A builder of heavy industrial robots needs a servomotor for the main axes. The motor bolts to the arm and drives the reducer's input gear directly. It must hold a loaded arm at standstill for hours, accelerate it hard, and keep it still when power fails. The arm has no room or supply for a fan or coolant, but its heavy casting may take heat through the mounting face. The gear meshes with evenly spaced wheels, so it puts almost pure torque on the motor. The reducer has its own oil seal.

The cabinet supplies the drive power and 24 V for the brake, and reads a resolver and a Pt1000 sensor. Each axis routes its cables differently, so their direction must be adjustable on site. The four mounting screws are driven from the motor's side.

| Need | Target or limit |
|---|---|
| Torque at standstill, continuous | 36 Nm |
| Torque at 3,000 rpm | 14 Nm |
| Peak torque | 108 Nm |
| Drive | 560 V DC link; 28 A continuous, 80 A briefly |
| Holding torque without power | at least 50 Nm |
| Cogging, peak to peak | at most 0.7 Nm |
| Mounting | IEC 60072 FF215: spigot 180 j6, four M12 on 215 mm; 192 mm square flange |
| Reducer hub | DIN 5480 N 32 × 0.8 × 38 × 9H, toothed 12 to 50 mm ahead of the mounting face, open to 60 mm |
| Fitting tool | M8 thread in the shaft's end |
| Cables | M23, power and signal; direction adjustable over 180° |
| Length behind the face, cable outlets any way | at most 310 mm |
| Height | at most 260 mm |
| Mass | at most 36 kg |
| Protection, ambient | IP64, up to 40 °C |
| Volume | 6,000 a year |
| Factory cost | at most $900 |

## Design

**What the axis asks**

The rated point is 14 Nm × 314 rad/s = 4.4 kW, but the hard cases are 36 Nm at standstill, which sets the heat, and 108 Nm peak, which sets the strength. The gear gives no steady side load, so the bearings mainly carry the rotor and a preload.

**1. Torque inside a 192 mm square**

I choose a permanent-magnet motor with a 120 mm bore and a 105 mm stack. At 36 Nm the shear in the gap is 36 / (2π × 0.06² × 0.105) = 15 kPa, a moderate figure for a motor without a fan.

- A separate housing round the stack is the obvious alternative. Inside 192 mm, a 5 mm sleeve would cut the iron behind the slots from 18 to 13 mm and raise its flux density 1.4 times. It also adds a large machined part, against the cost limit.
- So the painted stack is the housing, clamped between two end shields by four M8 bolts.
- Its section is a cross of two 192 × 131 mm bars. The open corners let the M12 screws in from behind. The channel walls stand 10.5 mm from each screw's axis, so washers are limited to 20 mm.

**2. Winding for the 560 V link**

There are 36 slots and eight poles. Each coil has twelve turns of five 1.0 mm wires, or 3.9 mm² of copper; 22 A gives 5.6 A/mm². The estimated constant is 1.62 Nm/A, so 36 Nm takes about 22 A; the peak needs about 70 A. The estimated cold voltage is 110 V per 1,000 rpm, or 330 V at 3,000 rpm, below the 560 / √2 = 396 V that the link can give.

**3. Smooth turning on a straight stack**

Slots and poles repeat their cogging every 5°. Skewing the stator would twist its outside and bolt holes too. I step the rotor instead: four packs, 1.25° apart. Two keyways in one sheet, with packs laid either way up, give all four angles from one die.

The magnets are 4.5 mm NdFeB segments, glued on and bound with glass tape. At 3,000 rpm each 33 g segment pulls outward with 0.033 × 314² × 0.056 = 182 N. The taped rotor is 118.2 mm across, which leaves a 0.9 mm gap.

**4. A brake gap that heat leaves alone**

The bought 60 Nm permanent-magnet brake closes without current. Its released gap is 0.3 mm.

- If the front bearing located the shaft, 154 mm from the armature, a rotor 50 K warmer than its housing would move the armature 154 × 50 × 11.5 × 10⁻⁶ = 0.09 mm, nearly a third of the gap.
- So the rear 6206 locates the shaft, right behind the brake. The brake's field clamps its outer ring, and shims set the gap on the open rotor.
- The front 6208 slides in its bore under a 200 N wave spring.
- Four M5 screws at 5 Nm give about 5 kN each. At a friction of 0.1 and a radius of 46 mm they hold 92 Nm. The hub's key sees 3,430 N on 18 × 3 mm, or 64 MPa.

**5. Shaft and spline**

The shaft is 42CrMo4. Its weakest section in the output path is the 28.8 mm neck: 16 × 108,000 / (π × 28.8³) = 23 MPa. Trebled for notches that is 69 MPa, against about 200 MPa in reversed torsion for this steel, quenched and tempered. With three quarters of the 38 teeth bearing, 0.72 mm high over 38 mm, the flanks see 108,000 / 15.56 / 780 = 9 MPa; handbooks allow about 28 MPa on hardened splines. The teeth are induction hardened and their flanks ground, which removes quench distortion. That is a slow operation; a hob with the standard's profile and no grinding would be cheaper if the distortion could be held.

**6. Shields at 6,000 a year**

Both shields and the lid are die-cast in aluminium A380. Machining them from solid would waste most of the block and work against the cost aim. Walls are about 5 mm in the shields and 3.5 mm at the resolver box's rim, with draft throughout. Only mating faces, the spigot, bores, seats, grooves and holes are machined. Each shield sits on the stack by one round dowel and one diamond pin, so the 205 mm between pins may vary with heat.

**7. Angle, cables and earth**

A bought resolver with four pole pairs matches the motor's four, so a 45° turn either way covers a whole electrical turn when setting zero. A 0.5 mm spring ring clamps it. A Pt1000 lies on the end winding, wired to the signal receptacle.

The M23 receptacles have swivelling heads. Phase leads of 4 mm² run to a keyed socket in the rear shield; the stator's tails make a turn round the brake, so the plug can be joined 90 mm before the joint closes. The earth lead ends on a bare boss. From there the path runs through the clamped bare joint faces and end sheets to the stack's weld seams.

**8. Keeping dust and splash out**

1.5 mm O-rings lie in 1.15 mm grooves at both stack joints. Bonded seals sit under the tie bolts, which pass inside those rings. A rubber gasket closes the lid. At the shaft the front bearing's own lips do the sealing; this saves length and a part, but leaves no second barrier.

**Making**

- Shields: die-cast, turned, milled; the rear one painted. Lid: die-cast, painted.
- Stator and rotor sheets: 0.5 mm M400-50A from progressive dies, over 1.2 million of each a year. The stator stack is welded, ground to length, reamed and painted.
- End sheets (DC01) and rotor plates (5052-H32): stamped.
- Shaft: turned, milled, hobbed, hardened, ground.
- Resolver clamp: stamped from 301 spring steel. Gasket and labels: die-cut.
- Bought: bearings, brake, resolver, magnets, receptacles, insulation, seals and fasteners.

**Assembly and service**

1. Wind and impregnate the stator.
2. Shrink the packs on the shaft, clamp them with the nut, fit magnets and tape, balance.
3. Press on the front bearing; fit brake and rear bearing; gauge the brake gap.
4. Wire the open rear shield, slide in the rotor, screw the brake home.
5. Put the stator on the front shield. Lead the rotor in between centres, against the magnets' pull, joining the plugs on the way. Tighten the tie bolts.
6. Fit the resolver, set zero, clamp it, close the lid.

The resolver is reached by removing four lid screws. The brake and bearings need the motor opened.

**Check against the brief**

| Target | Verdict |
|---|---|
| 36 Nm continuous | To be tested. Copper loss is estimated at 270 W, of which one phase takes two thirds at the worst rotor angle, the one to test; the released brake adds 25 W. The sides, 0.768 × 0.214 = 0.16 m², shed about 160 W at 80 K and 12 W/m²K; the rest must enter the arm |
| 14 Nm at 3,000 rpm | No-load voltage fits by estimate; the winding's drop under load is to be worked out, and heat to be tested |
| 108 Nm peak | Shaft and spline met, at 23 and 9 MPa; magnetic torque to be tested |
| Drive current | About 22 and 70 A estimated; to be tested. The M23 contacts are rated 30 A standing, so the peak must stay brief. Open: at standstill one contact can carry 22 × √2 = 31 A, so higher-rated contacts are needed |
| Holding 50 Nm | Not shown hot: the brake is rated 60 Nm, on a 92 Nm joint, but its maker must state the torque at working temperature |
| Cogging 0.7 Nm | To be tested; about 0.4 Nm estimated |
| Mounting | Met: pattern, square and spigot. The spigot is turned to j6, 179.989 to 180.014; a lower limit of 179.986 would widen the turning's band from 0.025 to 0.028 mm, but lies 0.003 mm under the standard |
| Hub and M8 thread | Met: full teeth from 11.5 to 50 mm, shaft end at 51.5 mm |
| M23, 180° | Met: 270° power, 200° signal |
| Length 310 mm | Met: 276 mm with the signal outlet pointing back |
| Height 260 mm | Met: 232 mm |
| Mass 36 kg | Met: 32 kg |
| IP64, 40 °C | To be tested; the shaft seal is the weak point, and if it leaks, a lip seal must go ahead of the bearing |
| 6,000 a year | Dies and castings suit it; winding, grinding and assembly times are not worked out yet |
| $900 | Not costed; quotes must come before release. The stack as housing, the castings and the single rotor die serve it; flank grinding works against it |

design.py (build123d, millimetres) builds the pieces and their assembly, and ends with product, the parts list, where each made piece names the folder of its shop programs. Its other words: bodies: what moves as one, the first standing still; joins: how the copies of a body hold; joints: a tree, each at 0 in the pose drawn; holds_by: the pair that keeps a setting, or hand, or load; flexible: thin and springy; cables: drawn only; order: each copy with the way it comes from, and how far; show: about six seconds of the product at work; part_of: the larger machine; in_place: wound, tied or threaded where it sits; yearly: how many are made in a year; spec: the ratings, loads, sizes and flows of such a product; drives: what moves each axis; tolerances: datums, sizes and fits that matter, by piece. Part 1 of 3:

FILE: design.py
"""Robot main-axis AC servomotor: 8 poles, 36 Nm, 3000 rpm, with holding brake and resolver.

Pieces on the motor's axis are built along their own z, which points to the drive end; their y is up.
A name that ends in _Z is a station on that axis, taken from the flange face unless its group says otherwise.
"""
import functools
import math

from build123d import *


# Frame: a cross of two bars, the same in both shields and the stack
FRAME, ARM, ARM_R, ROOT_R = 192, 131, 6, 8
FRONT_LEN, STACK_LEN, REAR_LEN = 39, 105, 70
REAR_Z, STACK_MIDDLE = -FRONT_LEN - STACK_LEN, -FRONT_LEN - STACK_LEN / 2
WALL, ROOM_R = 5, 2
STOCK = 0.4  # left on the castings for machining
EDGE = 0.5
TIE_AT, TIE_D, TIE_HOLE, TIE_LEN, TIE_BOSS_R = (86.5, 55), 8, 9, 180, 7.5  # four, like a pinwheel
TIE_THREAD, TIE_DRILL, BOSS_CORE_D, BOSS_CORE_Z = 15, 19, (6.6, 5.4), -4
DOWEL_AT, DOWEL_D, DOWEL_LEN, DOWEL_IN = (TIE_AT[0], -TIE_AT[1]), 8, 20, 9  # a round one in each shield, and a diamond pin opposite
DIAMOND_D, DIAMOND_LAND, DIAMOND_W, DIAMOND_SHANK = DOWEL_D - 0.1, 1.5, 5, DOWEL_IN - 1  # its head clocks the shield, and leaves the pins' distance free to scatter and to grow with heat
DOWEL_HOLE, PIN_HOLE = DOWEL_D - 0.02, DOWEL_D + 0.02  # reamed: P7 in the shields, a slip fit in the welded stack
TIE_SEAL = (14, 8.7, 1)  # a bonded seal under each head, since the bolts pass inside the O-rings
CORD_D, CORD_IN, GROOVE_W, GROOVE_DEEP = 1.5, 2.6, 2, 1.15  # O-rings of the shields

# Front shield; flange to IEC 60072 FF215
FLANGE_T, FLANGE_ACROSS, FLANGE_R, FLANGE_EDGE_R = 12.5, 241, 3, 1.2
PARTING_Z = -FLANGE_T / 2
MOUNT_PCD, MOUNT_D, MOUNT_SINK = 215, 14, 15.5
EAR_BOSS_D, EAR_RIM, EAR_Z = 20, 2, -6.5  # each M12 socket screw clamps the whole flange on a boss; the corner round it is cored from behind
SPIGOT_D, SPIGOT_H, SPIGOT_IN, SPIGOT_FIT = 180, 4, 172, (-0.011, 0.014)  # j6
DISH_Z, BOSS_D, BOSS_Z = -2.5, 90, -1.5
WEB_Z, FRONT_FLOOR_Z, HUB_D, HUB_Z, HUB_LEAD_IN = -6.5, -4, 90, -33, 1
RIBS, RIB_T, RIB_LOW, RIB_FOOT_R, RIB_TOP_Z = 8, 4, 5, 59, -31
FRONT_DRAFT, FRONT_CORE_DRAFT = 0.8, 1.8

# Bearings: bore, outside, width, inner ring's rim, outer ring's rim, ball
FRONT_BEARING = (40, 80, 18, 51, 64, 11)  # 6208-2RS; its outer ring floats in a bore that runs right through, behind a wave spring
REAR_BEARING = (30, 62, 16, 40, 53, 9.5)  # 6206-2RS, locates the shaft: the brake's field clamps its outer ring
BALLS, SEAL_T, SEAL_IN, SEAL_LIP, RING_EDGE = 9, 1.2, 0.4, (1.4, 0.5), (1.4, 1)  # the lip's width and set-back; the chamfer of the bore, the radius outside
FRONT_BEARING_Z = -13
FRONT_BORE, REAR_BORE = FRONT_BEARING[1] + 0.02, REAR_BEARING[1] + 0.01  # H7, H6: both slide on by hand
FRONT_BORE_FIT, REAR_BORE_FIT = (0, 0.03), (0, 0.019)
COLLAR_Z = FRONT_BEARING_Z - FRONT_BEARING[2]
WAVE_D, WAVE_ROOM, WAVE_T, WAVES = (79, 71), 2.5, 0.7, 4  # 1.8 to solid and 2.5 to free, for a stack that is ground to 0.05
CLIP_T, CLIP_GROOVE_D, CLIP_GROOVE_W = 2.5, 83.5, 2.65  # DIN 472, 80
CLIP_Z = FRONT_BEARING_Z + WAVE_ROOM + CLIP_T - CLIP_GROOVE_W
BORE_CORD_D, BORE_GROOVE_DEEP, BORE_GROOVE_Z = 2, 1.6, -23  # an O-ring round each outer ring keeps it from creeping, and seals the front one
BORE_GROOVE_D, REAR_GROOVE_D = (size[1] + 2 * BORE_GROOVE_DEEP for size in (FRONT_BEARING, REAR_BEARING))

# Rear shield; stations from its joint face
REAR_DRAFT, REAR_CORE_DRAFT, REAR_EDGE_R = 0.6, 1.2, 2.5
FLOOR_Z, BRAKE_SEAT_Z, BRAKE_SEAT_D, REAR_GROOVE_Z = -65, -64, 108, -77
RECESS_Z, RECESS_R, TIE_SEAT_Z, TIE_SEAT_D = -60, 11, -61.5, 14
BOX_Z, BOX_TIP, BOX_WAIST, BOX_R, BOX_WALL, BOX_DRAFT = -105, (77.5, 39), 53.5, 6, 3.5, 1
LID_SCREW_AT, NOTCH_R, NOTCH_Z, LID_THREAD, LID_DRILL = (71, -33.5), 5, -98, 8, 10.2
LID_CORES = [((70, -32), (7, 5.6), -85), ((66.8, -39.8), (5.6, 3.8), -94)]  # place, diameters, end
REAR_HUB_D, REAR_HUB_END_D, RESOLVER_SEAT_Z, RESOLVER_SEAT_D, RESOLVER_PILOT_Z = 72, 64, -99, 65, -92
BOX_RIB_Z = -88
CLAMP_PCD, CLAMP_BOSS_D, CLAMP_BOSS_Z, CLAMP_THREAD, CLAMP_DRILL = 82, 6.5, -100.7, 7, 9
POWER_AT, POWER_PAD, POWER_SEAT = (30, -21), 40, 96.3  # across, along; the seat's height over the axis
SIGNAL_AT, SIGNAL_PAD, SIGNAL_SEAT = (-16, -90), 30, 78
LEAD_HOLE, LEAD_DRILL = 18, 9.5
SEAT_RIB, SEAT_THREAD, SEAT_DRILL = (5.5, 7.6), 4.9, 5.7  # ribs keep the receptacles' tapped holes blind
BUSH_D, BUSH_BORE, BUSH_COLLAR_D, BUSH_COLLAR_T, BUSH_LEN = LEAD_HOLE - 0.2, 16, 19.6, 0.8, 7
EARTH_AT, EARTH_BOSS_D, EARTH_Z, EARTH_THREAD, EARTH_DRILL = (8, 66.5), 8, -48, 10, 13  # the boss is faced and masked
LUG_ANGLE, LUG_T, LOCK_WASHER = 50, 1, (8, 4.3, 0.5)
SENSOR_SOCKET_AT, SENSOR_SOCKET_HOLE = (-16, 66), 6
PHASE_SOCKET_AT, PHASE_SOCKET_PITCH = (68, 4), 38  # two M3 through the floor, into the closed box
PHASE_SCREWS_AT = [(PHASE_SOCKET_AT[0], PHASE_SOCKET_AT[1] + side * PHASE_SOCKET_PITCH / 2) for side in (1, -1)]

# Lid; stations from its rim
GASKET_T, GASKET_GAP = 2.5, 1.9  # FKM of 60 Shore A: a harder sheet bows the lid between its screws
LID_H, LID_WALL, LID_EDGE_R, LID_DRAFT = 9.5, 3, 2.5, 2
LID_POST_D, LID_HOLE, LID_SINK_D, LID_SEAT_Z = 8.6, 4.5, 7.6, -5.1
LID_Z = REAR_Z + BOX_Z - GASKET_GAP

# Stator: 36 slots, single-layer two-tier concentric winding, twelve turns of five wires a coil
# With magnets at 115 C: 1.62 Nm/A, 99 V at 1000 rpm (110 V cold), 37 Nm at 23 A and 109 Nm at 70 A
SHEET, END_SHEET, END_STRIP = 0.5, 1, 1.2  # the end sheets are of bare steel, and are ground on the welded stack
SHEETS, TURNED_AFTER = round((STACK_LEN - 2 * END_SHEET) / SHEET), 13  # every other batch lies half a turn round, which cancels the strip's taper
BORE_D, SLOTS, SLOT_START = 120, 36, 15
SLOT_PITCH = 360 / SLOTS
SLOT_MOUTH, SLOT_LIP, SLOT_NECK, SLOT_BOTTOM, SLOT_W, SLOT_R = 2.6, 61, 62, 78, (5.4, 8.2), 2
END_BORE_D, END_SLOT_PLAY = 123, 0.3  # the end sheets lead the rotor in, and their edges stand back from the liners
LINER_T, LINER_OUT, LAP_GAP, WEDGE_T = 0.25, 4, 0.05, 0.5  # the liner's flaps lap under the wedge: 4 mm of creepage there and at each end
TIER_1, TIER_2, END_TURN, OUTER_TIER = (LINER_OUT, 13.5), (15, 23), 23, (79, 86.5)  # beyond the stack; radii
COIL_IN, BUNDLE_OVER = 63.2, 0.28  # the end turns leave the wedges a way in; a bundle ends this share of a slot pitch past its slot
PAPER_T, PAPER_OVER = 0.25, 1  # phase separators, and how far they stand out of the bundles
SENSOR_D, SENSOR_LEN, SENSOR_ANGLE = 3, 14, 120

# Rotor: four bonded packs, each a quarter of a cogging period further round
POLES, CORE_D, CORE_BORE, SHRINK = 8, 108, 45, 0.05
PACKS, PACK_SHEETS = 4, 52
PACK_LEN = PACK_SHEETS * SHEET
CORE_LEN = PACKS * PACK_LEN
STAGGER = 360 / math.lcm(SLOTS, POLES) / PACKS
KEYWAY_ANGLES = (STAGGER / 2, 180 + 1.5 * STAGGER)  # two keyways, and a pack laid either way up, give the four steps
KEY_TIGHT = 0.03  # P9
CORE_KEY, CORE_KEY_DEEP = (100, 14, 9), 5.5  # DIN 6885 A
CORE_KEYWAY = (CORE_KEY[1] - KEY_TIGHT, 3.8)  # in the sheets: no play once they have cooled
CORE_THREAD, CORE_PITCH, CORE_NUT_D, CORE_NUT_H, CORE_NUT_SLOT = 42, 1.5, 58, 8, (7, 3)  # DIN 70852; it clamps packs and plates with 20 kN
NIB_W, NIB_H = 5.4, 0.8
WINDOW_R, WINDOW_SPOKE, WINDOW_CORNER = (32, 42), 7, 3
MAGNET_T, MAGNET_ARC, MAGNET_LEN = 4.5, 39, PACK_LEN - 0.4
BANDAGE_T = 0.6
PLATE_T, PLATE_D, PLATE_BORE, BALANCE_PCD, BALANCE_D, BALANCE_HOLES = 3, CORE_D + 2 * MAGNET_T, CORE_BORE + 0.2, sum(WINDOW_R), 5, 8

# Brake: 120 x 46.5
BRAKE_D, BRAKE_LEN, FIELD_LEN, FIELD_BORE, BRAKE_PILOT = 120, 46.5, 32, 54, 2
COIL_R, COIL_LEN = (38, 52), 17
BRAKE_PCD, BRAKE_HOLE, BRAKE_THREAD = 92, 5.5, 12
AIR_GAP, ARMATURE_D, ARMATURE_BORE, ARMATURE_T, LEAF_T = 0.3, 118, 62, 6, 0.7
BRAKE_HUB_D, BRAKE_SLEEVE_D, BRAKE_BORE = 96, 48, 35
BRAKE_Z = REAR_Z + BRAKE_SEAT_Z  # the field's screws, at 5 Nm, clamp it on this seat, which takes its torque
BRAKE_HUB_Z = BRAKE_Z + BRAKE_LEN
ARMATURE_Z = BRAKE_Z + FIELD_LEN + AIR_GAP
BRAKE_KEY, BRAKE_KEY_DEEP, BRAKE_KEY_Z = (28, 10, 8), 5, -180  # DIN 6885 A
REAR_BEARING_Z = BRAKE_Z - BRAKE_PILOT
BEARING_BACK_Z = REAR_BEARING_Z - REAR_BEARING[2]
RING_SHIM = (REAR_BEARING[1] - 0.2, 50.1, 0.3)  # DIN 988, behind the outer ring; it is chosen so that the seated field nips the ring by 0 to 0.05
SHOULDER_Z, SHOULDER_RELIEF_D = BEARING_BACK_Z - RING_SHIM[2], REAR_BEARING[1] + 0.4  # the relief lets that shim lie flat
SHIM = (42, REAR_BEARING[0] + 0.1, 0.5)  # DIN 988, one each side of the inner ring; they are chosen to set the air gap, and always make 1.0 together
REAR_CLIP, REAR_CLIP_Z, REAR_CLIP_GROOVE_W = (28.6, 1.5, 3.5), BEARING_BACK_Z - SHIM[2], 1.6  # DIN 471, 30: groove, thickness, width
COVER_T, COVER_LEN, COVER_GRIP, COVER_TIGHT = 1, 16, 8.5, 0.08  # a ring pressed on the field keeps the leads off the armature

# Resolver, size 21
RESOLVER_D, RESOLVER_LEN, RESOLVER_FLANGE_D, RESOLVER_FLANGE_T = 52, 15, 61, 2
RESOLVER_GAP_D, RESOLVER_BORE = 33, 12.7
RESOLVER_Z = REAR_Z + RESOLVER_SEAT_Z - RESOLVER_FLANGE_T
RESOLVER_KEY, RESOLVER_KEY_DEEP, RESOLVER_KEY_Z = (8, 4, 4), 2.5, RESOLVER_Z + 9  # DIN 6885 A
CLAMP_T, CLAMP_RING, CLAMP_W, CLAMP_TOE, CLAMP_HOLE = 0.5, 9, 16, 12.5, 3.4  # a spring ring with four fingers, bent 0.3 when screwed home: 60 N each
CLAMP_Z = REAR_Z + CLAMP_BOSS_Z - CLAMP_T

# Keyed, latching plugs inside the motor: width, thickness and height of the socket, height of the plug's head
PHASE_PLUG, BRAKE_PLUG, SENSOR_PLUG, RESOLVER_PLUG = (28, 12, 18, 8), (12, 7, 12, 5), (10, 7, 12, 5), (16, 6, 11, 4)
PLUG_WALL, PLUG_DEEP, LATCH_W, LATCH_T, LATCH_LEN, BARB, SOCKET_EAR_T = 1, 8, 4, 0.8, 7, 0.5, 3
SNAP_LEG_W, SNAP_LEG_T, SNAP_ROOM = 2.4, 0.6, 0.3  # of the sensor's socket; the room under its barbs is for a wall that is left as cast
BRAKE_PLUG_ANGLE, BRAKE_PLUG_R, BRAKE_FLAT, RESOLVER_PLUG_R = 66, 65, 59.5, 18  # the brake's socket stands on a flat of the field, clear of the cover
RESOLVER_FOOT = (3, 8)  # height, length: on it the resolver's socket passes over the clamp's fingers and screws, so the zero can be set at any angle

# Shaft; spline DIN 5480 W 32 x 0.8 x 38 x 8f, centred by its flanks in a hub N 32 x 0.8 x 38 x 9H; centre hole DIN 332 D M8
TIP_Z, TIP_FACE_D, TIP_CHAMFER = 51.5, 28.6, 1.5
SPLINE_SIZE, MODULE, TEETH, SPLINE_Z = 32, 0.8, 38, 10
SPLINE_D, HUB_TIP_D = SPLINE_SIZE - 0.2 * MODULE, SPLINE_SIZE - 2 * MODULE
PRESSURE_ANGLE, SHIFT, SPLINE_PLAY = 30, 0.45, 0.05  # the standard's profile; the fit 8f takes the play off the tooth
SPLINE_ROOT_D = SPLINE_D - 3 * MODULE  # deeper than the standard's 30.16, as a relief for the wheel that grinds the flanks
WAIST_D, WAIST_RAMP, NECK_R = 28.8, 1.5, 25  # the neck dips under the roots, to let the hob run out
CONE_Z = (1.5, -4)  # from the neck up to the bearing's seat
NECK_ANGLE = math.degrees(math.asin((SPLINE_Z - CONE_Z[0]) / NECK_R))
CONE_D = WAIST_D + 2 * NECK_R * (1 - math.cos(math.radians(NECK_ANGLE)))
CENTRE_D, CENTRE_SINK, CENTRE_THREAD, CENTRE_DRILL = 8, 14, 19, 25
FRONT_SEAT, REAR_SEAT = FRONT_BEARING[0] + 0.01, REAR_BEARING[0] + 0.01  # k5
FRONT_SEAT_FIT, REAR_SEAT_FIT = (0.002, 0.013), (0.002, 0.011)
CORE_SEAT, BRAKE_SEAT, TAIL_SEAT = CORE_BORE + SHRINK, BRAKE_BORE + 0.04, RESOLVER_BORE - 0.04
RELIEF_W, RELIEF_DEEP = 1.1, 0.2  # at the ground shoulders
COLLAR_D = 50
CORE_Z, CORE_NUT_Z = (STACK_MIDDLE + side * (CORE_LEN / 2 + PLATE_T) for side in (1, -1))
SEAT_END_Z, SEAT_LEAD_IN, CORE_RELIEF_D, CORE_RELIEF_W = CORE_NUT_Z + 1, (1, 0.4), 39.7, 3  # the seat ends inside the rear plate, so the nut never meets it
KEYS = [(CORE_KEY, CORE_BORE / 2 - CORE_KEY_DEEP, STACK_MIDDLE), (BRAKE_KEY, BRAKE_BORE / 2 - BRAKE_KEY_DEEP, BRAKE_KEY_Z),
        (RESOLVER_KEY, RESOLVER_BORE / 2 - RESOLVER_KEY_DEEP, RESOLVER_KEY_Z)]  # size, floor, station
STEP_Z, TAIL_Z, THREAD_Z, END_Z = REAR_BEARING_Z + 1.7, RESOLVER_Z + RESOLVER_LEN, RESOLVER_Z + 0.5, -253
TAIL_THREAD, TAIL_PITCH, TAIL_RELIEF_D, TAIL_RELIEF_W, TAIL_CENTRE_D = 12, 1, 10.4, 2.5, 5

# M23 angled receptacles; z up from the flange's underside, the barrel toward -y
BASE_W, BASE_H, BASE_FOOT, BASE_PITCH = 28, 11, 4, 22.6
BASE_RING_D, SWIVEL_D, SWIVEL_LEN = 23.5, 22, 6  # the O-ring under the flange, and the head's spigot
ELBOW_H, ELBOW_D, ELBOW_NECK_D, ELBOW_LEN, ELBOW_BEND = 27, 26, 25, 21, 16
SPINE_W, SPINE_BACK, SPINE_FOOT, FLAT_AT, FLAT_W, MARK_D = 13, 13.5, 13.5, -13, 5, 7
CAP = [(-1.5, 25.5), (5, 32), (9, 32), (10, 36), (15, 36), (15, 13), (11, 13)]  # the cap at the head's back, through which it is wired, seen from the side
CAP_SEAM = 0.3
BARREL_D, BARREL_BORE, BARREL_END, BARREL_COLLAR_D = 23, 20.5, 42, 25.6
INSERT_Y, PIN_TAIL_Y = (-22, -31), -18
POWER_PINS = [(0, 0), *[(6 * math.cos(math.radians(a)), 6 * math.sin(math.radians(a))) for a in range(0, 360, 72)]]
SIGNAL_PINS = [(r * math.cos(math.radians(a)), r * math.sin(math.radians(a))) for r, step in ((6, 40), (2.3, 120)) for a in range(10, 360, step)]
POWER_PIN_D, SIGNAL_PIN_D = 2, 1

# Labels, left blank
FILM_T, LABEL_R = 0.2, 1.5
WARNING_SIDE, WARNING_Z = 27, -84
DOT_D, DOT_Z = 20, -26
RATING, RATING_AT = (38, 26), (-34, -171)
TAG, TAG_AT = (30, 20), (-58.5, -49)


def polar(r, angle):
    return r * math.cos(math.radians(angle)), r * math.sin(math.radians(angle))


def slope(length, angle):
    return length * math.tan(math.radians(angle))


def pinwheel(at, count=4):
    """The point, turned evenly about the axis."""
    return [polar(math.hypot(*at), math.degrees(math.atan2(at[1], at[0])) + k * 360 / count) for k in range(count)]


def corners(points):
    """Each corner of an outline (x, y) or (x, y, radius), anticlockwise: place, radius, way in, way out and the angle turned."""
    area = sum(a[0] * b[1] - b[0] * a[1] for a, b in zip(points, [*points[1:], points[0]]))
    points = points if area > 0 else points[::-1]
    for before, p, after in zip([points[-1], *points], points, [*points[1:], points[0]]):
        at = Vector(p[:2])
        come, go = (at - Vector(before[:2])).normalized(), (Vector(after[:2]) - at).normalized()
        yield at, p[2] if len(p) > 2 else 0, come, go, math.atan2(come.cross(go).Z, come.dot(go))


def inset(points, by):
    """The outline drawn in by a wall or a draft; its corner radii keep their centres."""
    moved = []
    for at, radius, come, go, turn in corners(points):
        at += Vector(-come.Y - go.Y, come.X + go.X) * by / (1 + math.cos(turn))
        moved.append((at.X, at.Y, radius and max(radius - by * math.copysign(1, turn), 0)))
    return moved


def outline(points):
    """A sketch of lines and tangent arcs through these corners."""
    ends = [(at - come * radius * abs(math.tan(turn / 2)), at + go * radius * abs(math.tan(turn / 2)), come) for at, radius, come, go, turn in corners(points)]
    with BuildSketch(mode=Mode.PRIVATE) as sketch:
        with BuildLine():
            for (start, end, come), (following, *_) in zip(ends, [*ends[1:], ends[0]]):
                if (end - start).length > 1e-6:
                    TangentArc(start, end, tangent=come)
                if (following - end).length > 1e-6:
                    Line(end, following)
        make_face()
    return sketch.sketch


def drafted(points, start, end, draft):
    """The outline at z = start, narrowing by the draft angle on its way to z = end."""
    with BuildPart(mode=Mode.PRIVATE) as body:
        loft([level(start, outline(points)), level(end, outline(inset(points, slope(abs(end - start), draft))))], ruled=True)
    return body.part


def rectangle(centre, size, radius=0):
    return [(centre[0] + x * size[0] / 2, centre[1] + y * size[1] / 2, radius) for x, y in ((-1, -1), (1, -1), (1, 1), (-1, 1))]


def section(points):
    """A half section (radius, z), to be revolved about z."""
    return Plane.XZ * outline(points)


def level(z, sketch):
    return Plane.XY.offset(z) * sketch


def fourfold(points):
    """A quarter of an outline, repeated about the axis."""
    return [(x * c - y * s, x * s + y * c, *rest) for c, s in ((1, 0), (0, 1), (-1, 0), (0, -1)) for x, y, *rest in points]


def cross_points():
    tip, side = FRAME / 2, ARM / 2
    return fourfold([(tip, -side, ARM_R), (tip, side, ARM_R), (side, side, ROOT_R)])


def flange_points():
    tip = FRAME / 2
    side = FLANGE_ACROSS / math.sqrt(2) - tip
    return fourfold([(tip, -side, FLANGE_R), (tip, side, FLANGE_R)])


def ear_points():
    """A corner of the flange, inside its rim."""
    side, tip = ARM / 2 - 0.7, FRAME / 2 - EAR_RIM
    end = FLANGE_ACROSS / math.sqrt(2) - EAR_RIM * math.sqrt(2) - tip
    return [(side, side), (tip, side), (tip, end, 1.5), (end, tip, 1.5), (side, tip)]


def room_points():
    """Inside a shield: an even wall, with a boss for each tie bolt and dowel."""
    tip, side = FRAME / 2 - WALL, ARM / 2 - WALL
    x, y = TIE_AT[0] - TIE_BOSS_R, TIE_AT[1] - TIE_BOSS_R
    boss = [(tip, y + 0.5, ROOM_R), (x - 1, y - 1, TIE_BOSS_R), (x + 1, side, ROOM_R)]
    tie = [*boss, (side, side, ROOT_R + WALL)]
    pinned = fourfold([*[(x, -y, radius) for x, y, radius in boss[::-1]], *tie])
    plain = fourfold([(tip, -side, ROOM_R), *tie])
    return pinned[:7] + plain[5:10] + pinned[14:21] + plain[15:]


def recess_points(grow):
    """The corner that is cut away for a tie bolt's head."""
    radius = RECESS_R + grow
    x, y = TIE_AT[0] - radius, TIE_AT[1] - radius
    return [(x, y, radius), (FRAME / 2 + 10, y), (FRAME / 2 + 10, ARM / 2 + 20), (x, ARM / 2 + 20)]


def box_points():
    tip, side = BOX_TIP
    return fourfold([(tip, -side, BOX_R), (tip, side, BOX_R), (BOX_WAIST, BOX_WAIST, BOX_R)])


def rim_points(wall=0):
    """The box's rim, which passes inside the lid's screws: its outer edge or, with wall, its inner one."""
    tip, side = BOX_TIP
    x, y = LID_SCREW_AT[0] - NOTCH_R, LID_SCREW_AT[1] + NOTCH_R
    flank = side + (tip - x) * (BOX_WAIST - side) / (tip - BOX_WAIST)
    nose = wall + 2.5 if wall else 0.5
    notch = [(x, -flank, nose), (x, y, NOTCH_R - 1.5 * bool(wall)), (tip, y, nose)]
    return inset(fourfold([*notch, (tip, side, max(BOX_R, nose)), (BOX_WAIST, BOX_WAIST, BOX_R)]), wall)


def slot_points(liner=0, start=SLOT_NECK):
    """A stator slot behind its lips, along +x."""
    half = lambda r: (SLOT_W[0] + (SLOT_W[1] - SLOT_W[0]) * (r - SLOT_NECK) / (SLOT_BOTTOM - SLOT_NECK)) / 2 - liner
    end = SLOT_BOTTOM - liner
    return [(start, -half(start)), (end, -half(end), SLOT_R - liner), (end, half(end), SLOT_R - liner), (start, half(start))]


def slot_punch_points():
    mouth, inside = SLOT_MOUTH / 2, BORE_D / 2 - 1
    return [(inside, -mouth), (SLOT_LIP, -mouth), *slot_points(), (SLOT_LIP, mouth), (inside, mouth)]


def end_slot_points():
    """An open slot of an end sheet, along +x."""
    return inset(slot_points(0, BORE_D / 2), -END_SLOT_PLAY)


def window_points():
    """A lightening window of the rotor core, along +x."""
    half = lambda r: slope(r, 180 / POLES) - WINDOW_SPOKE / 2
    near, far = WINDOW_R
    return [(near, -half(near), WINDOW_CORNER), (far, -half(far), WINDOW_CORNER), (far, half(far), WINDOW_CORNER), (near, half(near), WINDOW_CORNER)]


def keyway_points():
    """In the bore of the rotor's sheets, along +y."""
    half, top = CORE_KEYWAY[0] / 2, CORE_BORE / 2 + CORE_KEYWAY[1]
    return [(half, CORE_BORE / 2 - 3), (half, top, 0.3), (-half, top, 0.3), (-half, CORE_BORE / 2 - 3)]


def drilled(d, depth, z, way):
    """The half section of a blind hole with a 140 degree point, from z along way."""
    return [(0, z - way), (d / 2, z - way), (d / 2, z + way * depth), (0, z + way * (depth + slope(d / 2, 20)))]


def tapped(d, pitch, thread, depth, z, way):
    """The half section of a blind tapped hole with a chamfered mouth."""
    core = round(d - pitch + 0.01, 1)
    return [(0, z - way), (d / 2 + 0.25, z - way), (d / 2 + 0.25, z), (d / 2, z + way * 0.25), (d / 2, z + way * thread), (core / 2, z + way * thread), *drilled(core, depth, z, way)[2:]]


def dowel_hole(z, way):
    """Reamed, with the drill's end left under it."""
    r, core, deep = DOWEL_HOLE / 2, DOWEL_D - 0.2, DOWEL_IN + 1
    return [(0, z - way), (r + 0.3, z - way), (r + 0.3, z), (r, z + way * 0.3), (r, z + way * deep), (core / 2, z + way * deep), *drilled(core, deep + 1, z, way)[2:]]


def bore_groove(bore, d, z):
    """A groove in a bearing's bore, as part of a half section that runs rearward."""
    return [(bore, z + CLIP_GROOVE_W), (d / 2, z + CLIP_GROOVE_W), (d / 2, z), (bore, z)]


def turned(points):
    """A solid of revolution about z, for use as a pattern feature."""
    with BuildPart(mode=Mode.PRIVATE) as tool:
        revolve(section(points), Axis.Z)
    return tool.part


def rib_section(x, floor, top, draft):
    """Across a rib at x: drafted flanks, with fillets to the floor."""
    root = (RIB_T + 1) / 2
    flank = [(root + 2, floor + 1), (root + 2, floor), (root, floor, 1), (root - slope(floor - top, draft), top)]
    return Plane.YZ.offset(x) * outline([*flank, *[(-y, *rest) for y, *rest in flank[::-1]]])


def core_pin(diameters, root, tip):
    return turned([(0, root), (diameters[0] / 2, root), (diameters[1] / 2, tip, 0.5), (0, tip)])


def cord_groove():
    return outline(inset(cross_points(), CORD_IN - GROOVE_W / 2)) - outline(inset(cross_points(), CORD_IN + GROOVE_W / 2))


# ---------------------------------------------------------------- castings

@functools.cache
def front_casting():
    joint = -FRONT_LEN - STOCK
    bore, spigot, hub = FRONT_BORE / 2, SPIGOT_D / 2, HUB_D / 2
    with BuildPart(mode=Mode.PRIVATE) as room:
        add(drafted(room_points(), joint, FRONT_FLOOR_Z, FRONT_CORE_DRAFT))
        fillet(room.edges().group_by(Axis.Z)[-1], 0.8)
    with BuildPart(mode=Mode.PRIVATE) as ear:
        add(drafted(ear_points(), -FLANGE_T, EAR_Z, 4))
        fillet(ear.edges().group_by(Axis.Z)[-1], 0.5)
        with PolarLocations(MOUNT_PCD / 2, 1, 45):
            add(turned([(0, -FLANGE_T), (EAR_BOSS_D / 2, -FLANGE_T), (EAR_BOSS_D / 2 + 0.2, EAR_Z), (0, EAR_Z)]), mode=Mode.SUBTRACT)
            with PolarLocations(EAR_BOSS_D / 2, 3, -135, 270, endpoint=True):  # two ribs tie the boss to the body, and one to the rim
                add(drafted(rectangle((0, 0), (EAR_BOSS_D, EAR_BOSS_D / 2)), EAR_Z, -FLANGE_T, 4), mode=Mode.SUBTRACT)
    with BuildPart(mode=Mode.PRIVATE) as rib:
        extrude(rib_section(0, WEB_Z, HUB_Z, FRONT_CORE_DRAFT), FRAME / 2, dir=(1, 0, 0))
        revolve(section([(hub - 2, 0), (hub - 2, RIB_TOP_Z), (hub, RIB_TOP_Z), (RIB_FOOT_R, WEB_Z - RIB_LOW, 6), (spigot + 1.5, WEB_Z - RIB_LOW), (spigot + 1.5, 0)]), Axis.Z, mode=Mode.INTERSECT)
    with BuildPart() as casting:
        add(drafted(flange_points(), PARTING_Z, STOCK, 2))
        add(drafted(flange_points(), PARTING_Z, -FLANGE_T, FRONT_DRAFT))
        fillet(casting.edges().group_by(Axis.Z)[-1], FLANGE_EDGE_R)
        with PolarLocations(0, 4):
            add(ear.part, mode=Mode.SUBTRACT)
        add(drafted(cross_points(), PARTING_Z, joint, FRONT_DRAFT))
        revolve(section([(0, 0), (spigot + 3, 0), (spigot + 3, STOCK), (spigot + 0.7, STOCK, 1), (spigot + 0.4, SPIGOT_H + STOCK), (0, SPIGOT_H + STOCK)]), Axis.Z)
        add(room.part, mode=Mode.SUBTRACT)
        revolve(section([(0, FRONT_FLOOR_Z + 1), (spigot + 5.5, FRONT_FLOOR_Z + 1), (spigot + 2, WEB_Z), (hub + 1, WEB_Z, 2), (hub, HUB_Z, 1.5), (0, HUB_Z)]), Axis.Z)
        with PolarLocations(0, RIBS):
            add(rib.part)
        # The dish, the boss and the cored bore
        revolve(section([(0, SPIGOT_H + 1), (SPIGOT_IN / 2 + 0.1, SPIGOT_H + 1), (SPIGOT_IN / 2 - 0.9, DISH_Z, 2.5), (BOSS_D / 2 + 0.4, DISH_Z, 0.8),
                         (BOSS_D / 2 - 0.2, BOSS_Z + STOCK), (bore - 0.25, BOSS_Z + STOCK), (bore - 1.1, HUB_Z - 1), (0, HUB_Z - 1)]), Axis.Z, mode=Mode.SUBTRACT)
        with PolarLocations(MOUNT_PCD / 2, 4, 45):
            add(turned([(0, 1), (MOUNT_D / 2 - 0.3, 1), (MOUNT_D / 2 - 0.7, PARTING_Z), (MOUNT_D / 2 - 0.3, -FLANGE_T - 1), (0, -FLANGE_T - 1)]), mode=Mode.SUBTRACT)
        with Locations(*pinwheel(TIE_AT), *pinwheel(DOWEL_AT, 2)):
            add(core_pin(BOSS_CORE_D, joint, BOSS_CORE_Z), mode=Mode.SUBTRACT)
    return casting.part


def make_front_shield():
    bore, spigot = FRONT_BORE / 2, SPIGOT_D / 2
    with BuildPart() as shield:
        add(front_casting())
        # Flange face and spigot
        revolve(section([(SPIGOT_IN / 2 - 2, SPIGOT_H + 1), (SPIGOT_IN / 2 - 2, SPIGOT_H), (spigot - EDGE, SPIGOT_H), (spigot, SPIGOT_H - EDGE), (spigot, 0, 0.4),
                         (FRAME, 0), (FRAME, SPIGOT_H + 1)]), Axis.Z, mode=Mode.SUBTRACT)
        # Boss face and bearing bore, with the grooves of circlip and O-ring, and a lead-in at the back
        revolve(section([(0, 0), (BOSS_D / 2 + 2, 0), (BOSS_D / 2 + 2, BOSS_Z), (bore + EDGE, BOSS_Z), (bore, BOSS_Z - EDGE), *bore_groove(bore, CLIP_GROOVE_D, CLIP_Z),
                         *bore_groove(bore, BORE_GROOVE_D, BORE_GROOVE_Z), (bore, HUB_Z + HUB_LEAD_IN), (bore + HUB_LEAD_IN, HUB_Z), (0, HUB_Z)]), Axis.Z, mode=Mode.SUBTRACT)
        with PolarLocations(MOUNT_PCD / 2, 4, 45):
            CounterSinkHole(MOUNT_D / 2, MOUNT_SINK / 2, FLANGE_T + 1, 90)
        # Joint face
        split(bisect_by=Plane.XY.offset(-FRONT_LEN), keep=Keep.TOP)
        extrude(level(-FRONT_LEN, cord_groove()), GROOVE_DEEP, dir=(0, 0, 1), mode=Mode.SUBTRACT)
        with Locations(*pinwheel(TIE_AT)):
            add(turned(tapped(TIE_D, 1.25, TIE_THREAD, TIE_DRILL, -FRONT_LEN, 1)), mode=Mode.SUBTRACT)
        with Locations(*pinwheel(DOWEL_AT, 2)):
            add(turned(dowel_hole(-FRONT_LEN, 1)), mode=Mode.SUBTRACT)
    return shield.part


@functools.cache
def rear_casting():
    end, root = BOX_Z - STOCK, -REAR_LEN + 1
    bore, pilot = REAR_BORE / 2, RESOLVER_D / 2
    shoulder = SHOULDER_Z - REAR_Z
    with BuildPart(mode=Mode.PRIVATE) as room:
        add(drafted(room_points(), STOCK, FLOOR_Z, REAR_CORE_DRAFT))
        fillet(room.edges().group_by(Axis.Z)[0], 1)
        with PolarLocations(0, 4):  # the floor rises under each bolt's recess
            add(drafted(recess_points(5.5), FLOOR_Z - 1, RECESS_Z + 4.5, 4), mode=Mode.SUBTRACT)
    with BuildPart(mode=Mode.PRIVATE) as box_room:
        add(drafted(rim_points(BOX_WALL), end, -REAR_LEN, 1.6))
        fillet(box_room.edges().group_by(Axis.Z)[-1], 0.8)
    with BuildPart(mode=Mode.PRIVATE) as recess:
        add(drafted(recess_points(0.5), -REAR_LEN - 1, RECESS_Z, 4))
        fillet(recess.edges().group_by(Axis.Z)[-1], 1)
    with BuildPart(mode=Mode.PRIVATE) as notch:
        x, y, grow = LID_SCREW_AT[0] - NOTCH_R, LID_SCREW_AT[1] + NOTCH_R, 0.1
        add(drafted([(x - grow, y + grow, NOTCH_R), (x - grow, y - 25), (x + 20, y - 25), (x + 20, y + grow)], end, NOTCH_Z, 2.5))
    with BuildPart(mode=Mode.PRIVATE) as rib:  # with the post of a resolver clamp
        extrude(rib_section(CLAMP_PCD / 2, -REAR_LEN, BOX_RIB_Z, 2), BOX_WAIST * math.sqrt(2) - BOX_WALL / 2 - CLAMP_PCD / 2, dir=(1, 0, 0))
        with Locations((CLAMP_PCD / 2, 0)):
            add(drafted(rectangle((-5, 0), (10, RIB_T + 2)), root, RESOLVER_SEAT_Z + 1, 1.5))
            add(turned([(0, root), (CLAMP_BOSS_D / 2 + 0.8, root), (CLAMP_BOSS_D / 2, CLAMP_BOSS_Z - STOCK), (0, CLAMP_BOSS_Z - STOCK)]))
    with BuildPart() as casting:
        add(drafted(cross_points(), STOCK, -REAR_LEN, REAR_DRAFT))
        fillet(casting.edges().group_by(Axis.Z)[0], REAR_EDGE_R)
        with PolarLocations(0, 4):
            add(recess.part, mode=Mode.SUBTRACT)
        with Locations(*pinwheel(TIE_AT)):
            add(turned([(0, RECESS_Z + 1), (TIE_SEAT_D / 2 + 0.3, RECESS_Z + 1), (TIE_SEAT_D / 2, TIE_SEAT_Z - STOCK), (0, TIE_SEAT_Z - STOCK)]))
        add(drafted(inset(box_points(), -slope(root - end, BOX_DRAFT)), root, end, BOX_DRAFT))
        fillet(casting.faces().filter_by_position(Axis.Z, -REAR_LEN, -REAR_LEN).sort_by(SortBy.AREA)[-1].inner_wires()[0].edges(), 1.5)
        # Pads for the two receptacles
        add(drafted(rectangle((POWER_AT[0], POWER_SEAT - 1.2), (POWER_PAD + 1, 4)), STOCK, POWER_AT[1] - POWER_PAD / 2, REAR_DRAFT))
        add(drafted(rectangle((SIGNAL_AT[0], SIGNAL_SEAT - 1), (SIGNAL_PAD + 1, 4)), root, end, BOX_DRAFT))
        with PolarLocations(0, 4):
            add(notch.part, mode=Mode.SUBTRACT)
        # Inside
        add(room.part, mode=Mode.SUBTRACT)
        add(box_room.part, mode=Mode.SUBTRACT)
        revolve(section([(0, BRAKE_SEAT_Z + STOCK), (BRAKE_SEAT_D / 2, BRAKE_SEAT_Z + STOCK), (BRAKE_SEAT_D / 2 + 2, FLOOR_Z - 0.5), (REAR_HUB_D / 2 + 4, root), (REAR_HUB_D / 2 + 4, -REAR_LEN),
                         (REAR_HUB_D / 2, -REAR_LEN, 2), (REAR_HUB_END_D / 2, RESOLVER_SEAT_Z - STOCK), (0, RESOLVER_SEAT_Z - STOCK)]), Axis.Z)
        with PolarLocations(0, 4, 45):
            add(rib.part)
        for (x, _), seat, foot, top, draft in ((POWER_AT, POWER_SEAT, FLOOR_Z - 1, STOCK, REAR_CORE_DRAFT), (SIGNAL_AT, SIGNAL_SEAT, root, end, 1.6)):
            with Locations((x - BASE_PITCH / 2, 0), (x + BASE_PITCH / 2, 0)):
                add(drafted(inset(rectangle((0, seat - SEAT_RIB[1] + 2.2), (SEAT_RIB[0], 4.4), 1), -slope(abs(top - foot), draft)), foot, top, draft))
        with Locations(EARTH_AT):
            add(turned([(0, FLOOR_Z - 1), (EARTH_BOSS_D / 2 + 0.5, FLOOR_Z - 1), (EARTH_BOSS_D / 2, EARTH_Z + STOCK), (0, EARTH_Z + STOCK)]))
        revolve(section([(0, BRAKE_SEAT_Z + 1), (bore - 0.25, BRAKE_SEAT_Z + 1), (bore - 0.95, shoulder + STOCK, 1), (pilot + 1.5, shoulder + STOCK),
                         (pilot - 0.3, RESOLVER_PILOT_Z), (pilot - 0.7, RESOLVER_SEAT_Z - 1), (0, RESOLVER_SEAT_Z - 1)]), Axis.Z, mode=Mode.SUBTRACT)
        with Locations(*pinwheel(LID_SCREW_AT)):  # the bosses of the lid's screws are cored from both ends
            add(turned([(0, NOTCH_Z - 1), (1.55, NOTCH_Z - 1), (1, NOTCH_Z + 9), (0, NOTCH_Z + 9)]), mode=Mode.SUBTRACT)
        for at, diameters, tip in LID_CORES:
            with Locations(*pinwheel(at)):
                add(core_pin(diameters, FLOOR_Z + 1, tip), mode=Mode.SUBTRACT)
        with Locations(*pinwheel(TIE_AT)):
            add(turned([(0, 1), (TIE_HOLE / 2 - 0.3, 1), (TIE_HOLE / 2 - 1.25, RECESS_Z / 2), (TIE_HOLE / 2 - 0.3, TIE_SEAT_Z - 1), (0, TIE_SEAT_Z - 1)]), mode=Mode.SUBTRACT)
        with Locations(*pinwheel(DOWEL_AT, 2)):  # cored from both ends, with a web between
            add(core_pin(BOSS_CORE_D, STOCK, 2 - REAR_LEN / 2), mode=Mode.SUBTRACT)
            add(core_pin(BOSS_CORE_D, -REAR_LEN, -2 - REAR_LEN / 2), mode=Mode.SUBTRACT)
    return casting.part


def seat_plane(at, height):
    """A receptacle's seat on the rear shield: z up, x along the motor."""
    return Plane((at[0], height, at[1]), (0, 0, 1), (0, 1, 0))


def make_rear_shield():
    bore, pilot = REAR_BORE / 2, RESOLVER_D / 2
    shoulder = SHOULDER_Z - REAR_Z
    with BuildPart() as shield:
        add(rear_casting())
        split(bisect_by=Plane.XY, keep=Keep.BOTTOM)
        split(bisect_by=Plane.XY.offset(BOX_Z), keep=Keep.TOP)
        # Joint face, brake seat, bearing and resolver bores
        extrude(cord_groove(), GROOVE_DEEP, dir=(0, 0, -1), mode=Mode.SUBTRACT)
        with Locations(*pinwheel(DOWEL_AT, 2)):
            add(turned(dowel_hole(0, -1)), mode=Mode.SUBTRACT)
        revolve(section([(0, BRAKE_SEAT_Z + 1), (BRAKE_SEAT_D / 2 + 2, BRAKE_SEAT_Z + 1), (BRAKE_SEAT_D / 2 + 2, BRAKE_SEAT_Z), (bore + EDGE, BRAKE_SEAT_Z), (bore, BRAKE_SEAT_Z - EDGE),
                         *bore_groove(bore, REAR_GROOVE_D, REAR_GROOVE_Z), *bore_groove(bore, SHOULDER_RELIEF_D, shoulder)[:-1],
                         (pilot, shoulder), (pilot, RESOLVER_SEAT_Z + EDGE), (pilot + EDGE, RESOLVER_SEAT_Z), (RESOLVER_SEAT_D / 2, RESOLVER_SEAT_Z),
                         (RESOLVER_SEAT_D / 2, CLAMP_BOSS_Z), (CLAMP_PCD / 2 + CLAMP_BOSS_D, CLAMP_BOSS_Z), (CLAMP_PCD / 2 + CLAMP_BOSS_D, BOX_Z), (0, BOX_Z)]), Axis.Z, mode=Mode.SUBTRACT)
        with Locations(*pinwheel(TIE_AT)):
            add(turned([(0, 1), (TIE_HOLE / 2, 1), (TIE_HOLE / 2, TIE_SEAT_Z), (TIE_SEAT_D / 2 + 1, TIE_SEAT_Z), (TIE_SEAT_D / 2 + 1, TIE_SEAT_Z - 1), (0, TIE_SEAT_Z - 1)]), mode=Mode.SUBTRACT)
        with Locations(Plane.XY.offset(FLOOR_Z)):
            with PolarLocations(BRAKE_PCD / 2, 4):
                Hole(BRAKE_HOLE / 2, 8)
            with Locations(SENSOR_SOCKET_AT):
                Hole(SENSOR_SOCKET_HOLE / 2, 8)
            with Locations(*PHASE_SCREWS_AT):
                CounterSinkHole(3 / 2, 3.5 / 2, 6, 90)
        with Locations(EARTH_AT):
            add(turned(rectangle((EARTH_BOSS_D / 2, EARTH_Z + 0.5), (EARTH_BOSS_D, 1))), mode=Mode.SUBTRACT)
            add(turned(tapped(4, 0.7, EARTH_THREAD, EARTH_DRILL, EARTH_Z, -1)), mode=Mode.SUBTRACT)
        with PolarLocations(CLAMP_PCD / 2, 4, 45):
            add(turned(tapped(3, 0.5, CLAMP_THREAD, CLAMP_DRILL, CLAMP_BOSS_Z, 1)), mode=Mode.SUBTRACT)
        with Locations(*pinwheel(LID_SCREW_AT)):
            add(turned(tapped(4, 0.7, LID_THREAD, LID_DRILL, NOTCH_Z, 1)), mode=Mode.SUBTRACT)
        # Receptacle seats: a flat, a hole for the leads and four blind M3
        for at, height, pad in ((POWER_AT, POWER_SEAT, POWER_PAD + 4), (SIGNAL_AT, SIGNAL_SEAT, SIGNAL_PAD + 1)):
            with Locations(seat_plane(at, height)):
                Box(pad, pad + 6, 3, align=(Align.CENTER, Align.CENTER, Align.MIN), mode=Mode.SUBTRACT)
                Hole(LEAD_HOLE / 2, LEAD_DRILL)
                with GridLocations(BASE_PITCH, BASE_PITCH, 2, 2):
                    add(turned(tapped(3, 0.5, SEAT_THREAD, SEAT_DRILL, 0, -1)), mode=Mode.SUBTRACT)
    return shield.part


def make_lid():
    post = NOTCH_Z - BOX_Z + GASKET_GAP
    with BuildPart(mode=Mode.PRIVATE) as room:
        add(drafted(rim_points(BOX_WALL - 0.5), 0, LID_WALL - LID_H, 4))
        fillet(room.edges().group_by(Axis.Z)[0], 1.2)
    with BuildPart() as lid:
        add(drafted(box_points(), 0, -LID_H, LID_DRAFT))
        fillet(lid.edges().group_by(Axis.Z)[0], LID_EDGE_R)
        add(room.part, mode=Mode.SUBTRACT)
        # The posts locate the lid and limit the gasket's squeeze
        with Locations(*pinwheel(LID_SCREW_AT)):
            add(turned([(0, -1), (LID_POST_D / 2 + 0.6, -1), (LID_POST_D / 2 + 0.6, 0), (LID_POST_D / 2, 0, 0.6), (LID_POST_D / 2 - 0.4, post), (0, post)]))
            add(turned([(0, post), (LID_HOLE / 2, post), (LID_HOLE / 2 + 0.5, LID_SEAT_Z), (LID_SINK_D / 2, LID_SEAT_Z), (LID_SINK_D / 2 + 0.35, -LID_H), (0, -LID_H)]), mode=Mode.SUBTRACT)
    return lid.part


# ---------------------------------------------------------------- stamped and die-cut pieces

def stator_plan(bore, slot):
    with BuildSketch(mode=Mode.PRIVATE) as plan:
        add(outline(cross_points()))
        Circle(bore / 2, mode=Mode.SUBTRACT)
        with PolarLocations(0, SLOTS, SLOT_START):
            add(outline(slot), mode=Mode.SUBTRACT)
        with Locations(*pinwheel(TIE_AT)):
            Circle(TIE_HOLE / 2, mode=Mode.SUBTRACT)
        with Locations(*pinwheel(DOWEL_AT, 2)):
            Circle(PIN_HOLE / 2, mode=Mode.SUBTRACT)
    return plan.sketch


def make_stator_lamination():
    with BuildPart() as sheet:
        extrude(stator_plan(BORE_D, slot_punch_points()), SHEET)
    return sheet.part

def make_stator_end_sheet():
    with BuildPart() as sheet:
        extrude(stator_plan(END_BORE_D, end_slot_points()), END_SHEET)
    return sheet.part


def make_rotor_lamination():
    with BuildPart() as sheet:
        with BuildSketch():
            Circle(CORE_D / 2)
            with PolarLocations(CORE_D / 2, POLES, 180 / POLES):  # nibs between the magnet rows
                Rectangle(2 * NIB_H, NIB_W)
            Circle(CORE_BORE / 2, mode=Mode.SUBTRACT)
            for angle in KEYWAY_ANGLES:
                add(outline(keyway_points()), rotation=angle, mode=Mode.SUBTRACT)
            with PolarLocations(0, POLES):
                add(outline(window_points()), mode=Mode.SUBTRACT)
        extrude(amount=SHEET)
    return sheet.part


def make_rotor_end_plate():
    with BuildPart() as plate:
        with BuildSketch():
            Circle(PLATE_D / 2)
            Circle(PLATE_BORE / 2, mode=Mode.SUBTRACT)
            with PolarLocations(BALANCE_PCD / 2, BALANCE_HOLES):  # balancing putty goes through these into the core's windows
                Circle(BALANCE_D / 2, mode=Mode.SUBTRACT)
        extrude(amount=PLATE_T)
    return plate.part


def clamp_points():
    """The clamp ring's opening, with a finger along each half axis."""
    half, toe, inner = CLAMP_W / 2, CLAMP_PCD / 2 - CLAMP_TOE, (CLAMP_PCD - CLAMP_RING) / 2
    bay = [(*polar(inner / math.cos(math.radians(15)), a), radius) for a, radius in ((30, 20), (60, 20))]
    return fourfold([(inner, -half, 1.5), (toe, -half, 1), (toe, half, 1), (inner, half, 1.5), *bay])


def make_resolver_clamp():
    with BuildPart() as clamp:
        with BuildSketch():
            Circle((CLAMP_PCD + CLAMP_RING) / 2)
            add(outline(clamp_points()), mode=Mode.SUBTRACT)
            with PolarLocations(CLAMP_PCD / 2, 4):
                Circle(CLAMP_HOLE / 2, mode=Mode.SUBTRACT)
        extrude(amount=CLAMP_T)
    return clamp.part


def make_lid_gasket():
    with BuildPart() as gasket:
        with BuildSketch():
            add(outline(rim_points()))
            add(outline(rim_points(BOX_WALL)), mode=Mode.SUBTRACT)
        extrude(amount=GASKET_T)
    return gasket.part


def warning_points():
    return [(*polar(WARNING_SIDE / math.sqrt(3), a), 1) for a in (0, 120, 240)]


def make_warning_label():
    with BuildPart() as label:
        extrude(outline(warning_points()), FILM_T)
    return label.part


def make_rating_label():
    with BuildPart() as label:
        extrude(outline(rectangle((0, 0), RATING, LABEL_R)), FILM_T)
    return label.part


def make_stator_tag():
    with BuildPart() as label:
        extrude(outline(rectangle((0, 0), TAG, LABEL_R)), FILM_T)
    return label.part


def make_round_label():
    with BuildPart() as label:
        with BuildSketch():
            Circle(DOT_D / 2)
        extrude(amount=FILM_T)
    return label.part


# ---------------------------------------------------------------- shaft

def spline_flank(r):
    """The angle from the middle of a gap to its involute flank, at this radius."""
    pitch_d, angle = MODULE * TEETH, math.radians(PRESSURE_ANGLE)
    involute = lambda a: math.tan(a) - a
    gap = MODULE * (math.pi / 2 - 2 * SHIFT * math.tan(angle)) + SPLINE_PLAY
    return math.degrees(gap / pitch_d + involute(math.acos(pitch_d / 2 * math.cos(angle) / r)) - involute(angle))


def spline_gap():
    """One gap of the involute spline, along +x."""
    radii = (SPLINE_ROOT_D / 2, (SPLINE_ROOT_D + SPLINE_SIZE) / 4, SPLINE_SIZE / 2)
    with BuildSketch(mode=Mode.PRIVATE) as gap:
        with BuildLine():
            flanks = [ThreePointArc(*[polar(r, side * spline_flank(r)) for r in radii]) for side in (1, -1)]
            Line(flanks[0] @ 0, flanks[1] @ 0)
            Line(flanks[0] @ 1, flanks[1] @ 1)
        make_face()
    return gap.sketch


def key_plane(floor, z):
    """The floor of a keyway: x along the shaft."""
    return Plane((0, floor, z), (0, 0, 1), (0, 1, 0))


def make_shaft():
    front, core, brake, rear, tail = (d / 2 for d in (FRONT_SEAT, CORE_SEAT, BRAKE_SEAT, REAR_SEAT, TAIL_SEAT))
    groove = lambda rim, floor, z, width: [(rim, z), (floor, z), (floor, z - width), (rim, z - width)]
    relief = lambda seat, z: groove(seat, seat - RELIEF_DEEP, z, RELIEF_W)
    nut = CORE_THREAD / 2
    with BuildPart() as shaft:
        revolve(section([
            (0, TIP_Z), (TIP_FACE_D / 2, TIP_Z), (SPLINE_D / 2, TIP_Z - TIP_CHAMFER), (SPLINE_D / 2, SPLINE_Z + WAIST_RAMP), (WAIST_D / 2, SPLINE_Z),
            (WAIST_D / 2, SPLINE_Z - slope(NECK_R, NECK_ANGLE / 2), NECK_R), (CONE_D / 2, CONE_Z[0]), (front, CONE_Z[1]),
            *relief(front, COLLAR_Z + RELIEF_W)[:-1], (COLLAR_D / 2 - EDGE, COLLAR_Z), (COLLAR_D / 2, COLLAR_Z - EDGE), (COLLAR_D / 2, CORE_Z),
            *relief(core, CORE_Z)[1:], (core, SEAT_END_Z + SEAT_LEAD_IN[0]), (core - SEAT_LEAD_IN[1], SEAT_END_Z),
            *groove(nut, CORE_RELIEF_D / 2, SEAT_END_Z, CORE_RELIEF_W)[1:], (nut, BRAKE_HUB_Z + 1), (nut - 1, BRAKE_HUB_Z),
            *relief(brake, BRAKE_HUB_Z)[1:], (brake, STEP_Z + EDGE), (brake - EDGE, STEP_Z),
            *relief(rear, STEP_Z)[1:], *groove(rear, REAR_CLIP[0] / 2, REAR_CLIP_Z, REAR_CLIP_GROOVE_W), (rear, TAIL_Z + EDGE), (rear - EDGE, TAIL_Z), (tail, TAIL_Z, 0.4),
            *groove(tail, TAIL_RELIEF_D / 2, THREAD_Z + TAIL_RELIEF_W, TAIL_RELIEF_W)[:-1], (TAIL_THREAD / 2, THREAD_Z), (TAIL_THREAD / 2, END_Z + 0.8), (TAIL_THREAD / 2 - 0.8, END_Z),
            (TAIL_CENTRE_D / 2, END_Z), (0, END_Z + slope(TAIL_CENTRE_D / 2, 60))]), Axis.Z)
        with BuildSketch(Plane.XY.offset(SPLINE_Z)):
            with PolarLocations(0, TEETH, 180 / TEETH):
                add(spline_gap())
        extrude(amount=TIP_Z - SPLINE_Z, mode=Mode.SUBTRACT)
        sink = slope((CENTRE_SINK - CENTRE_D) / 2, 60)
        revolve(section([(0, TIP_Z), (CENTRE_SINK / 2, TIP_Z), (CENTRE_D / 2, TIP_Z - sink), *tapped(CENTRE_D, 1.25, CENTRE_THREAD, CENTRE_DRILL, TIP_Z, -1)[4:]]), Axis.Z, mode=Mode.SUBTRACT)
        for (length, width, height), floor, z in KEYS:
            with BuildSketch(key_plane(floor, z)):
                SlotOverall(length + 0.2, width - KEY_TIGHT)
            extrude(amount=height, mode=Mode.SUBTRACT)
    return shaft.part


# ---------------------------------------------------------------- winding and magnets

def make_slot_liner():
    """Folded shut over the coil: its two flaps lap across the whole slot."""
    start = SLOT_NECK + WEDGE_T
    flap = lambda r, side: [(x, y) for x, y, *_ in (slot_points(LINER_T, r)[side], slot_points(LINER_T, r + LINER_T)[side])]
    outer, inner = flap(start, 0), flap(start + LINER_T + LAP_GAP, -1)
    with BuildPart() as liner:
        with BuildSketch():
            add(outline(slot_points(0, start)))
            add(outline(slot_points(LINER_T, start - 1)), mode=Mode.SUBTRACT)
            for root, way in ((outer, 1), (inner, -1)):
                add(outline([*root, *[(x, -y - way * LINER_T) for x, y in root[::-1]]]))
        extrude(amount=STACK_LEN / 2 + LINER_OUT, both=True)
    return liner.part


def make_slot_wedge():
    inner, outer = slot_points(), slot_points(0, SLOT_NECK + WEDGE_T)
    with BuildPart() as wedge:
        extrude(outline([inner[0], outer[0], outer[-1], inner[-1]]), STACK_LEN / 2 + LINER_OUT, both=True)
    return wedge.part


def coil_side():
    return outline(slot_points(LINER_T, SLOT_NECK + WEDGE_T + 2 * LINER_T + LAP_GAP))


def end_turn(radii, beyond, corner, first, last):
    """A laced bundle beyond the stack, from one slot round to another."""
    near, far = (STACK_LEN / 2 + b for b in beyond)
    over = BUNDLE_OVER * SLOT_PITCH
    with BuildPart(mode=Mode.PRIVATE) as turn:
        profile = section([(radii[0], near, corner), (radii[1], near, corner), (radii[1], far, corner), (radii[0], far, corner)])
        revolve(Rot(0, 0, first * SLOT_PITCH - over) * profile, Axis.Z, (last - first) * SLOT_PITCH + 2 * over)
    return turn.part


def make_double_coil():
    """Two concentric coils, over five and three slots; their ends are bent out over the yoke."""
    with BuildPart() as coil:
        add(end_turn(OUTER_TIER, (TIER_1[0], END_TURN), 3, 0, 5))
        for first in (0, 4):
            add(end_turn((COIL_IN, OUTER_TIER[1] - 1), (TIER_1[0] + 0.5, TIER_1[1]), 3, first + 0.02, first + 0.98))
        mirror(about=Plane.XY)
        with BuildSketch():
            for first in (0, 4):
                with PolarLocations(0, 2, first * SLOT_PITCH, SLOT_PITCH, endpoint=True):
                    add(coil_side())
        extrude(amount=STACK_LEN / 2 + sum(TIER_1) / 2, both=True)
    return coil.part


def make_single_coil():
    """One coil over five slots; its ends pass over those of the double coils."""
    with BuildPart() as coil:
        add(end_turn((COIL_IN, SLOT_BOTTOM + 0.2), TIER_2, 3.5, -0.04, 5.04))
        mirror(about=Plane.XY)
        with BuildSketch():
            with PolarLocations(0, 2, 0, 5 * SLOT_PITCH, endpoint=True):
                add(coil_side())
        extrude(amount=STACK_LEN / 2 + sum(TIER_2) / 2, both=True)
    return coil.part


def sector_profile(radii, heights, half):
    """A rectangle, to be revolved through this angle either side of +x."""
    return Rot(0, 0, -half) * section([(radii[0], heights[0]), (radii[1], heights[0]), (radii[1], heights[1]), (radii[0], heights[1])])


def make_phase_separator():
    """From the stack's end, about +x: a trough round a single coil's end turn and its legs, with a leaf between the two double coils under it."""
    inside, wall, low, top = COIL_IN - PAPER_OVER / 2, OUTER_TIER[0], PAPER_OVER, END_TURN + PAPER_OVER
    fold, end, cheek = math.degrees(PAPER_T / wall), 3 * SLOT_PITCH - 0.2, 1.9 * SLOT_PITCH
    with BuildPart() as paper:
        revolve(sector_profile((inside, wall), (low, top), end), Axis.Z, 2 * end)
        revolve(sector_profile((inside - 1, wall - PAPER_T), (0, top + 1), end - fold), Axis.Z, 2 * (end - fold), mode=Mode.SUBTRACT)
        revolve(sector_profile((inside, wall), (low, TIER_1[1] + PAPER_T), cheek + fold), Axis.Z, 2 * (cheek + fold))
        revolve(sector_profile((inside - 1, wall + 1), (0, TIER_1[1]), cheek), Axis.Z, 2 * cheek, mode=Mode.SUBTRACT)
        tip, under = OUTER_TIER[1] + PAPER_OVER, TIER_1[1] + PAPER_T / 2
        extrude(section([(inside + 1, low), (tip, low), (tip, top), (wall - PAPER_T / 2, top), (wall - PAPER_T / 2, under), (inside + 1, under)]), PAPER_T / 2, both=True)
    return paper.part


def make_temperature_sensor():
    with BuildPart() as sensor:
        Box(SENSOR_D + 1, SENSOR_LEN, SENSOR_D, align=(Align.CENTER, Align.CENTER, Align.MAX))
        fillet(sensor.edges().filter_by(Axis.Y), 1)
    return sensor.part


def make_magnet():
    with BuildPart() as magnet:
        revolve(sector_profile((CORE_D / 2, CORE_D / 2 + MAGNET_T), (-MAGNET_LEN / 2, MAGNET_LEN / 2), MAGNET_ARC / 2), Axis.Z, MAGNET_ARC)
    return magnet.part


def make_ring(outer, inner, length):
    with BuildPart(mode=Mode.PRIVATE) as ring:
        with BuildSketch():
            Circle(outer / 2)
            Circle(inner / 2, mode=Mode.SUBTRACT)
        extrude(amount=length)
    return ring.part


def make_bandage():
    return make_ring(PLATE_D + 2 * BANDAGE_T, PLATE_D, CORE_LEN + 2 * PLATE_T)


# ---------------------------------------------------------------- bearings, clips and seals

def ball_track(size):
    return (size[3] + size[4]) / 4, size[2] / 2


def make_bearing_ring(size, outer):
    bore, outside, width, inner_rim, outer_rim, ball = size
    edge, radius = RING_EDGE
    seat = [(outside / 2, width, radius), (outside / 2, 0, radius)] if outer else [(bore / 2 + edge, width), (bore / 2, width - edge), (bore / 2, edge), (bore / 2 + edge, 0)]
    rim = (outer_rim if outer else inner_rim) / 2
    with BuildPart() as ring:
        revolve(section([(rim, 0), (rim, width), *seat]), Axis.Z)
        with Locations((0, 0, width / 2)):
            Torus(ball_track(size)[0], ball / 2, mode=Mode.SUBTRACT)
    return ring.part


def make_bearing_balls(size):
    """The balls in their cage."""
    track, middle = ball_track(size)
    with BuildPart() as balls:
        revolve(section([(track - 1.8, middle - 0.8), (track + 1.8, middle - 0.8), (track + 1.8, middle + 0.8), (track - 1.8, middle + 0.8)]), Axis.Z)
        with Locations((0, 0, middle)):
            with PolarLocations(track, BALLS, 20):
                Sphere(size[5] / 2 - 0.02, rotation=(0, 0, 180))
    return balls.part


def make_bearing_seal(size):
    """Its outer face is at z = 0."""
    inner, outer, (lip, back) = size[3] / 2 + 0.05, size[4] / 2, SEAL_LIP
    with BuildPart() as seal:
        revolve(section([(inner, -back), (inner + lip, -back), (inner + lip, 0), (outer, 0), (outer, -SEAL_T), (inner, -SEAL_T)]), Axis.Z)
    return seal.part


def make_wave_spring():
    """Drawn 0.15 into both of its seats; its free height is 5."""
    lift = (WAVE_ROOM + 0.3 - WAVE_T) / 2
    rim = lambda r: Edge.make_spline([Vector(*polar(r, a), lift * (1 + math.cos(math.radians(WAVES * a))) - 0.15) for a in range(0, 360, 15)], periodic=True)
    with BuildPart() as spring:
        add(Solid.extrude(Face.make_surface_from_curves(rim(WAVE_D[1] / 2), rim(WAVE_D[0] / 2)), (0, 0, WAVE_T)))
    return spring.part
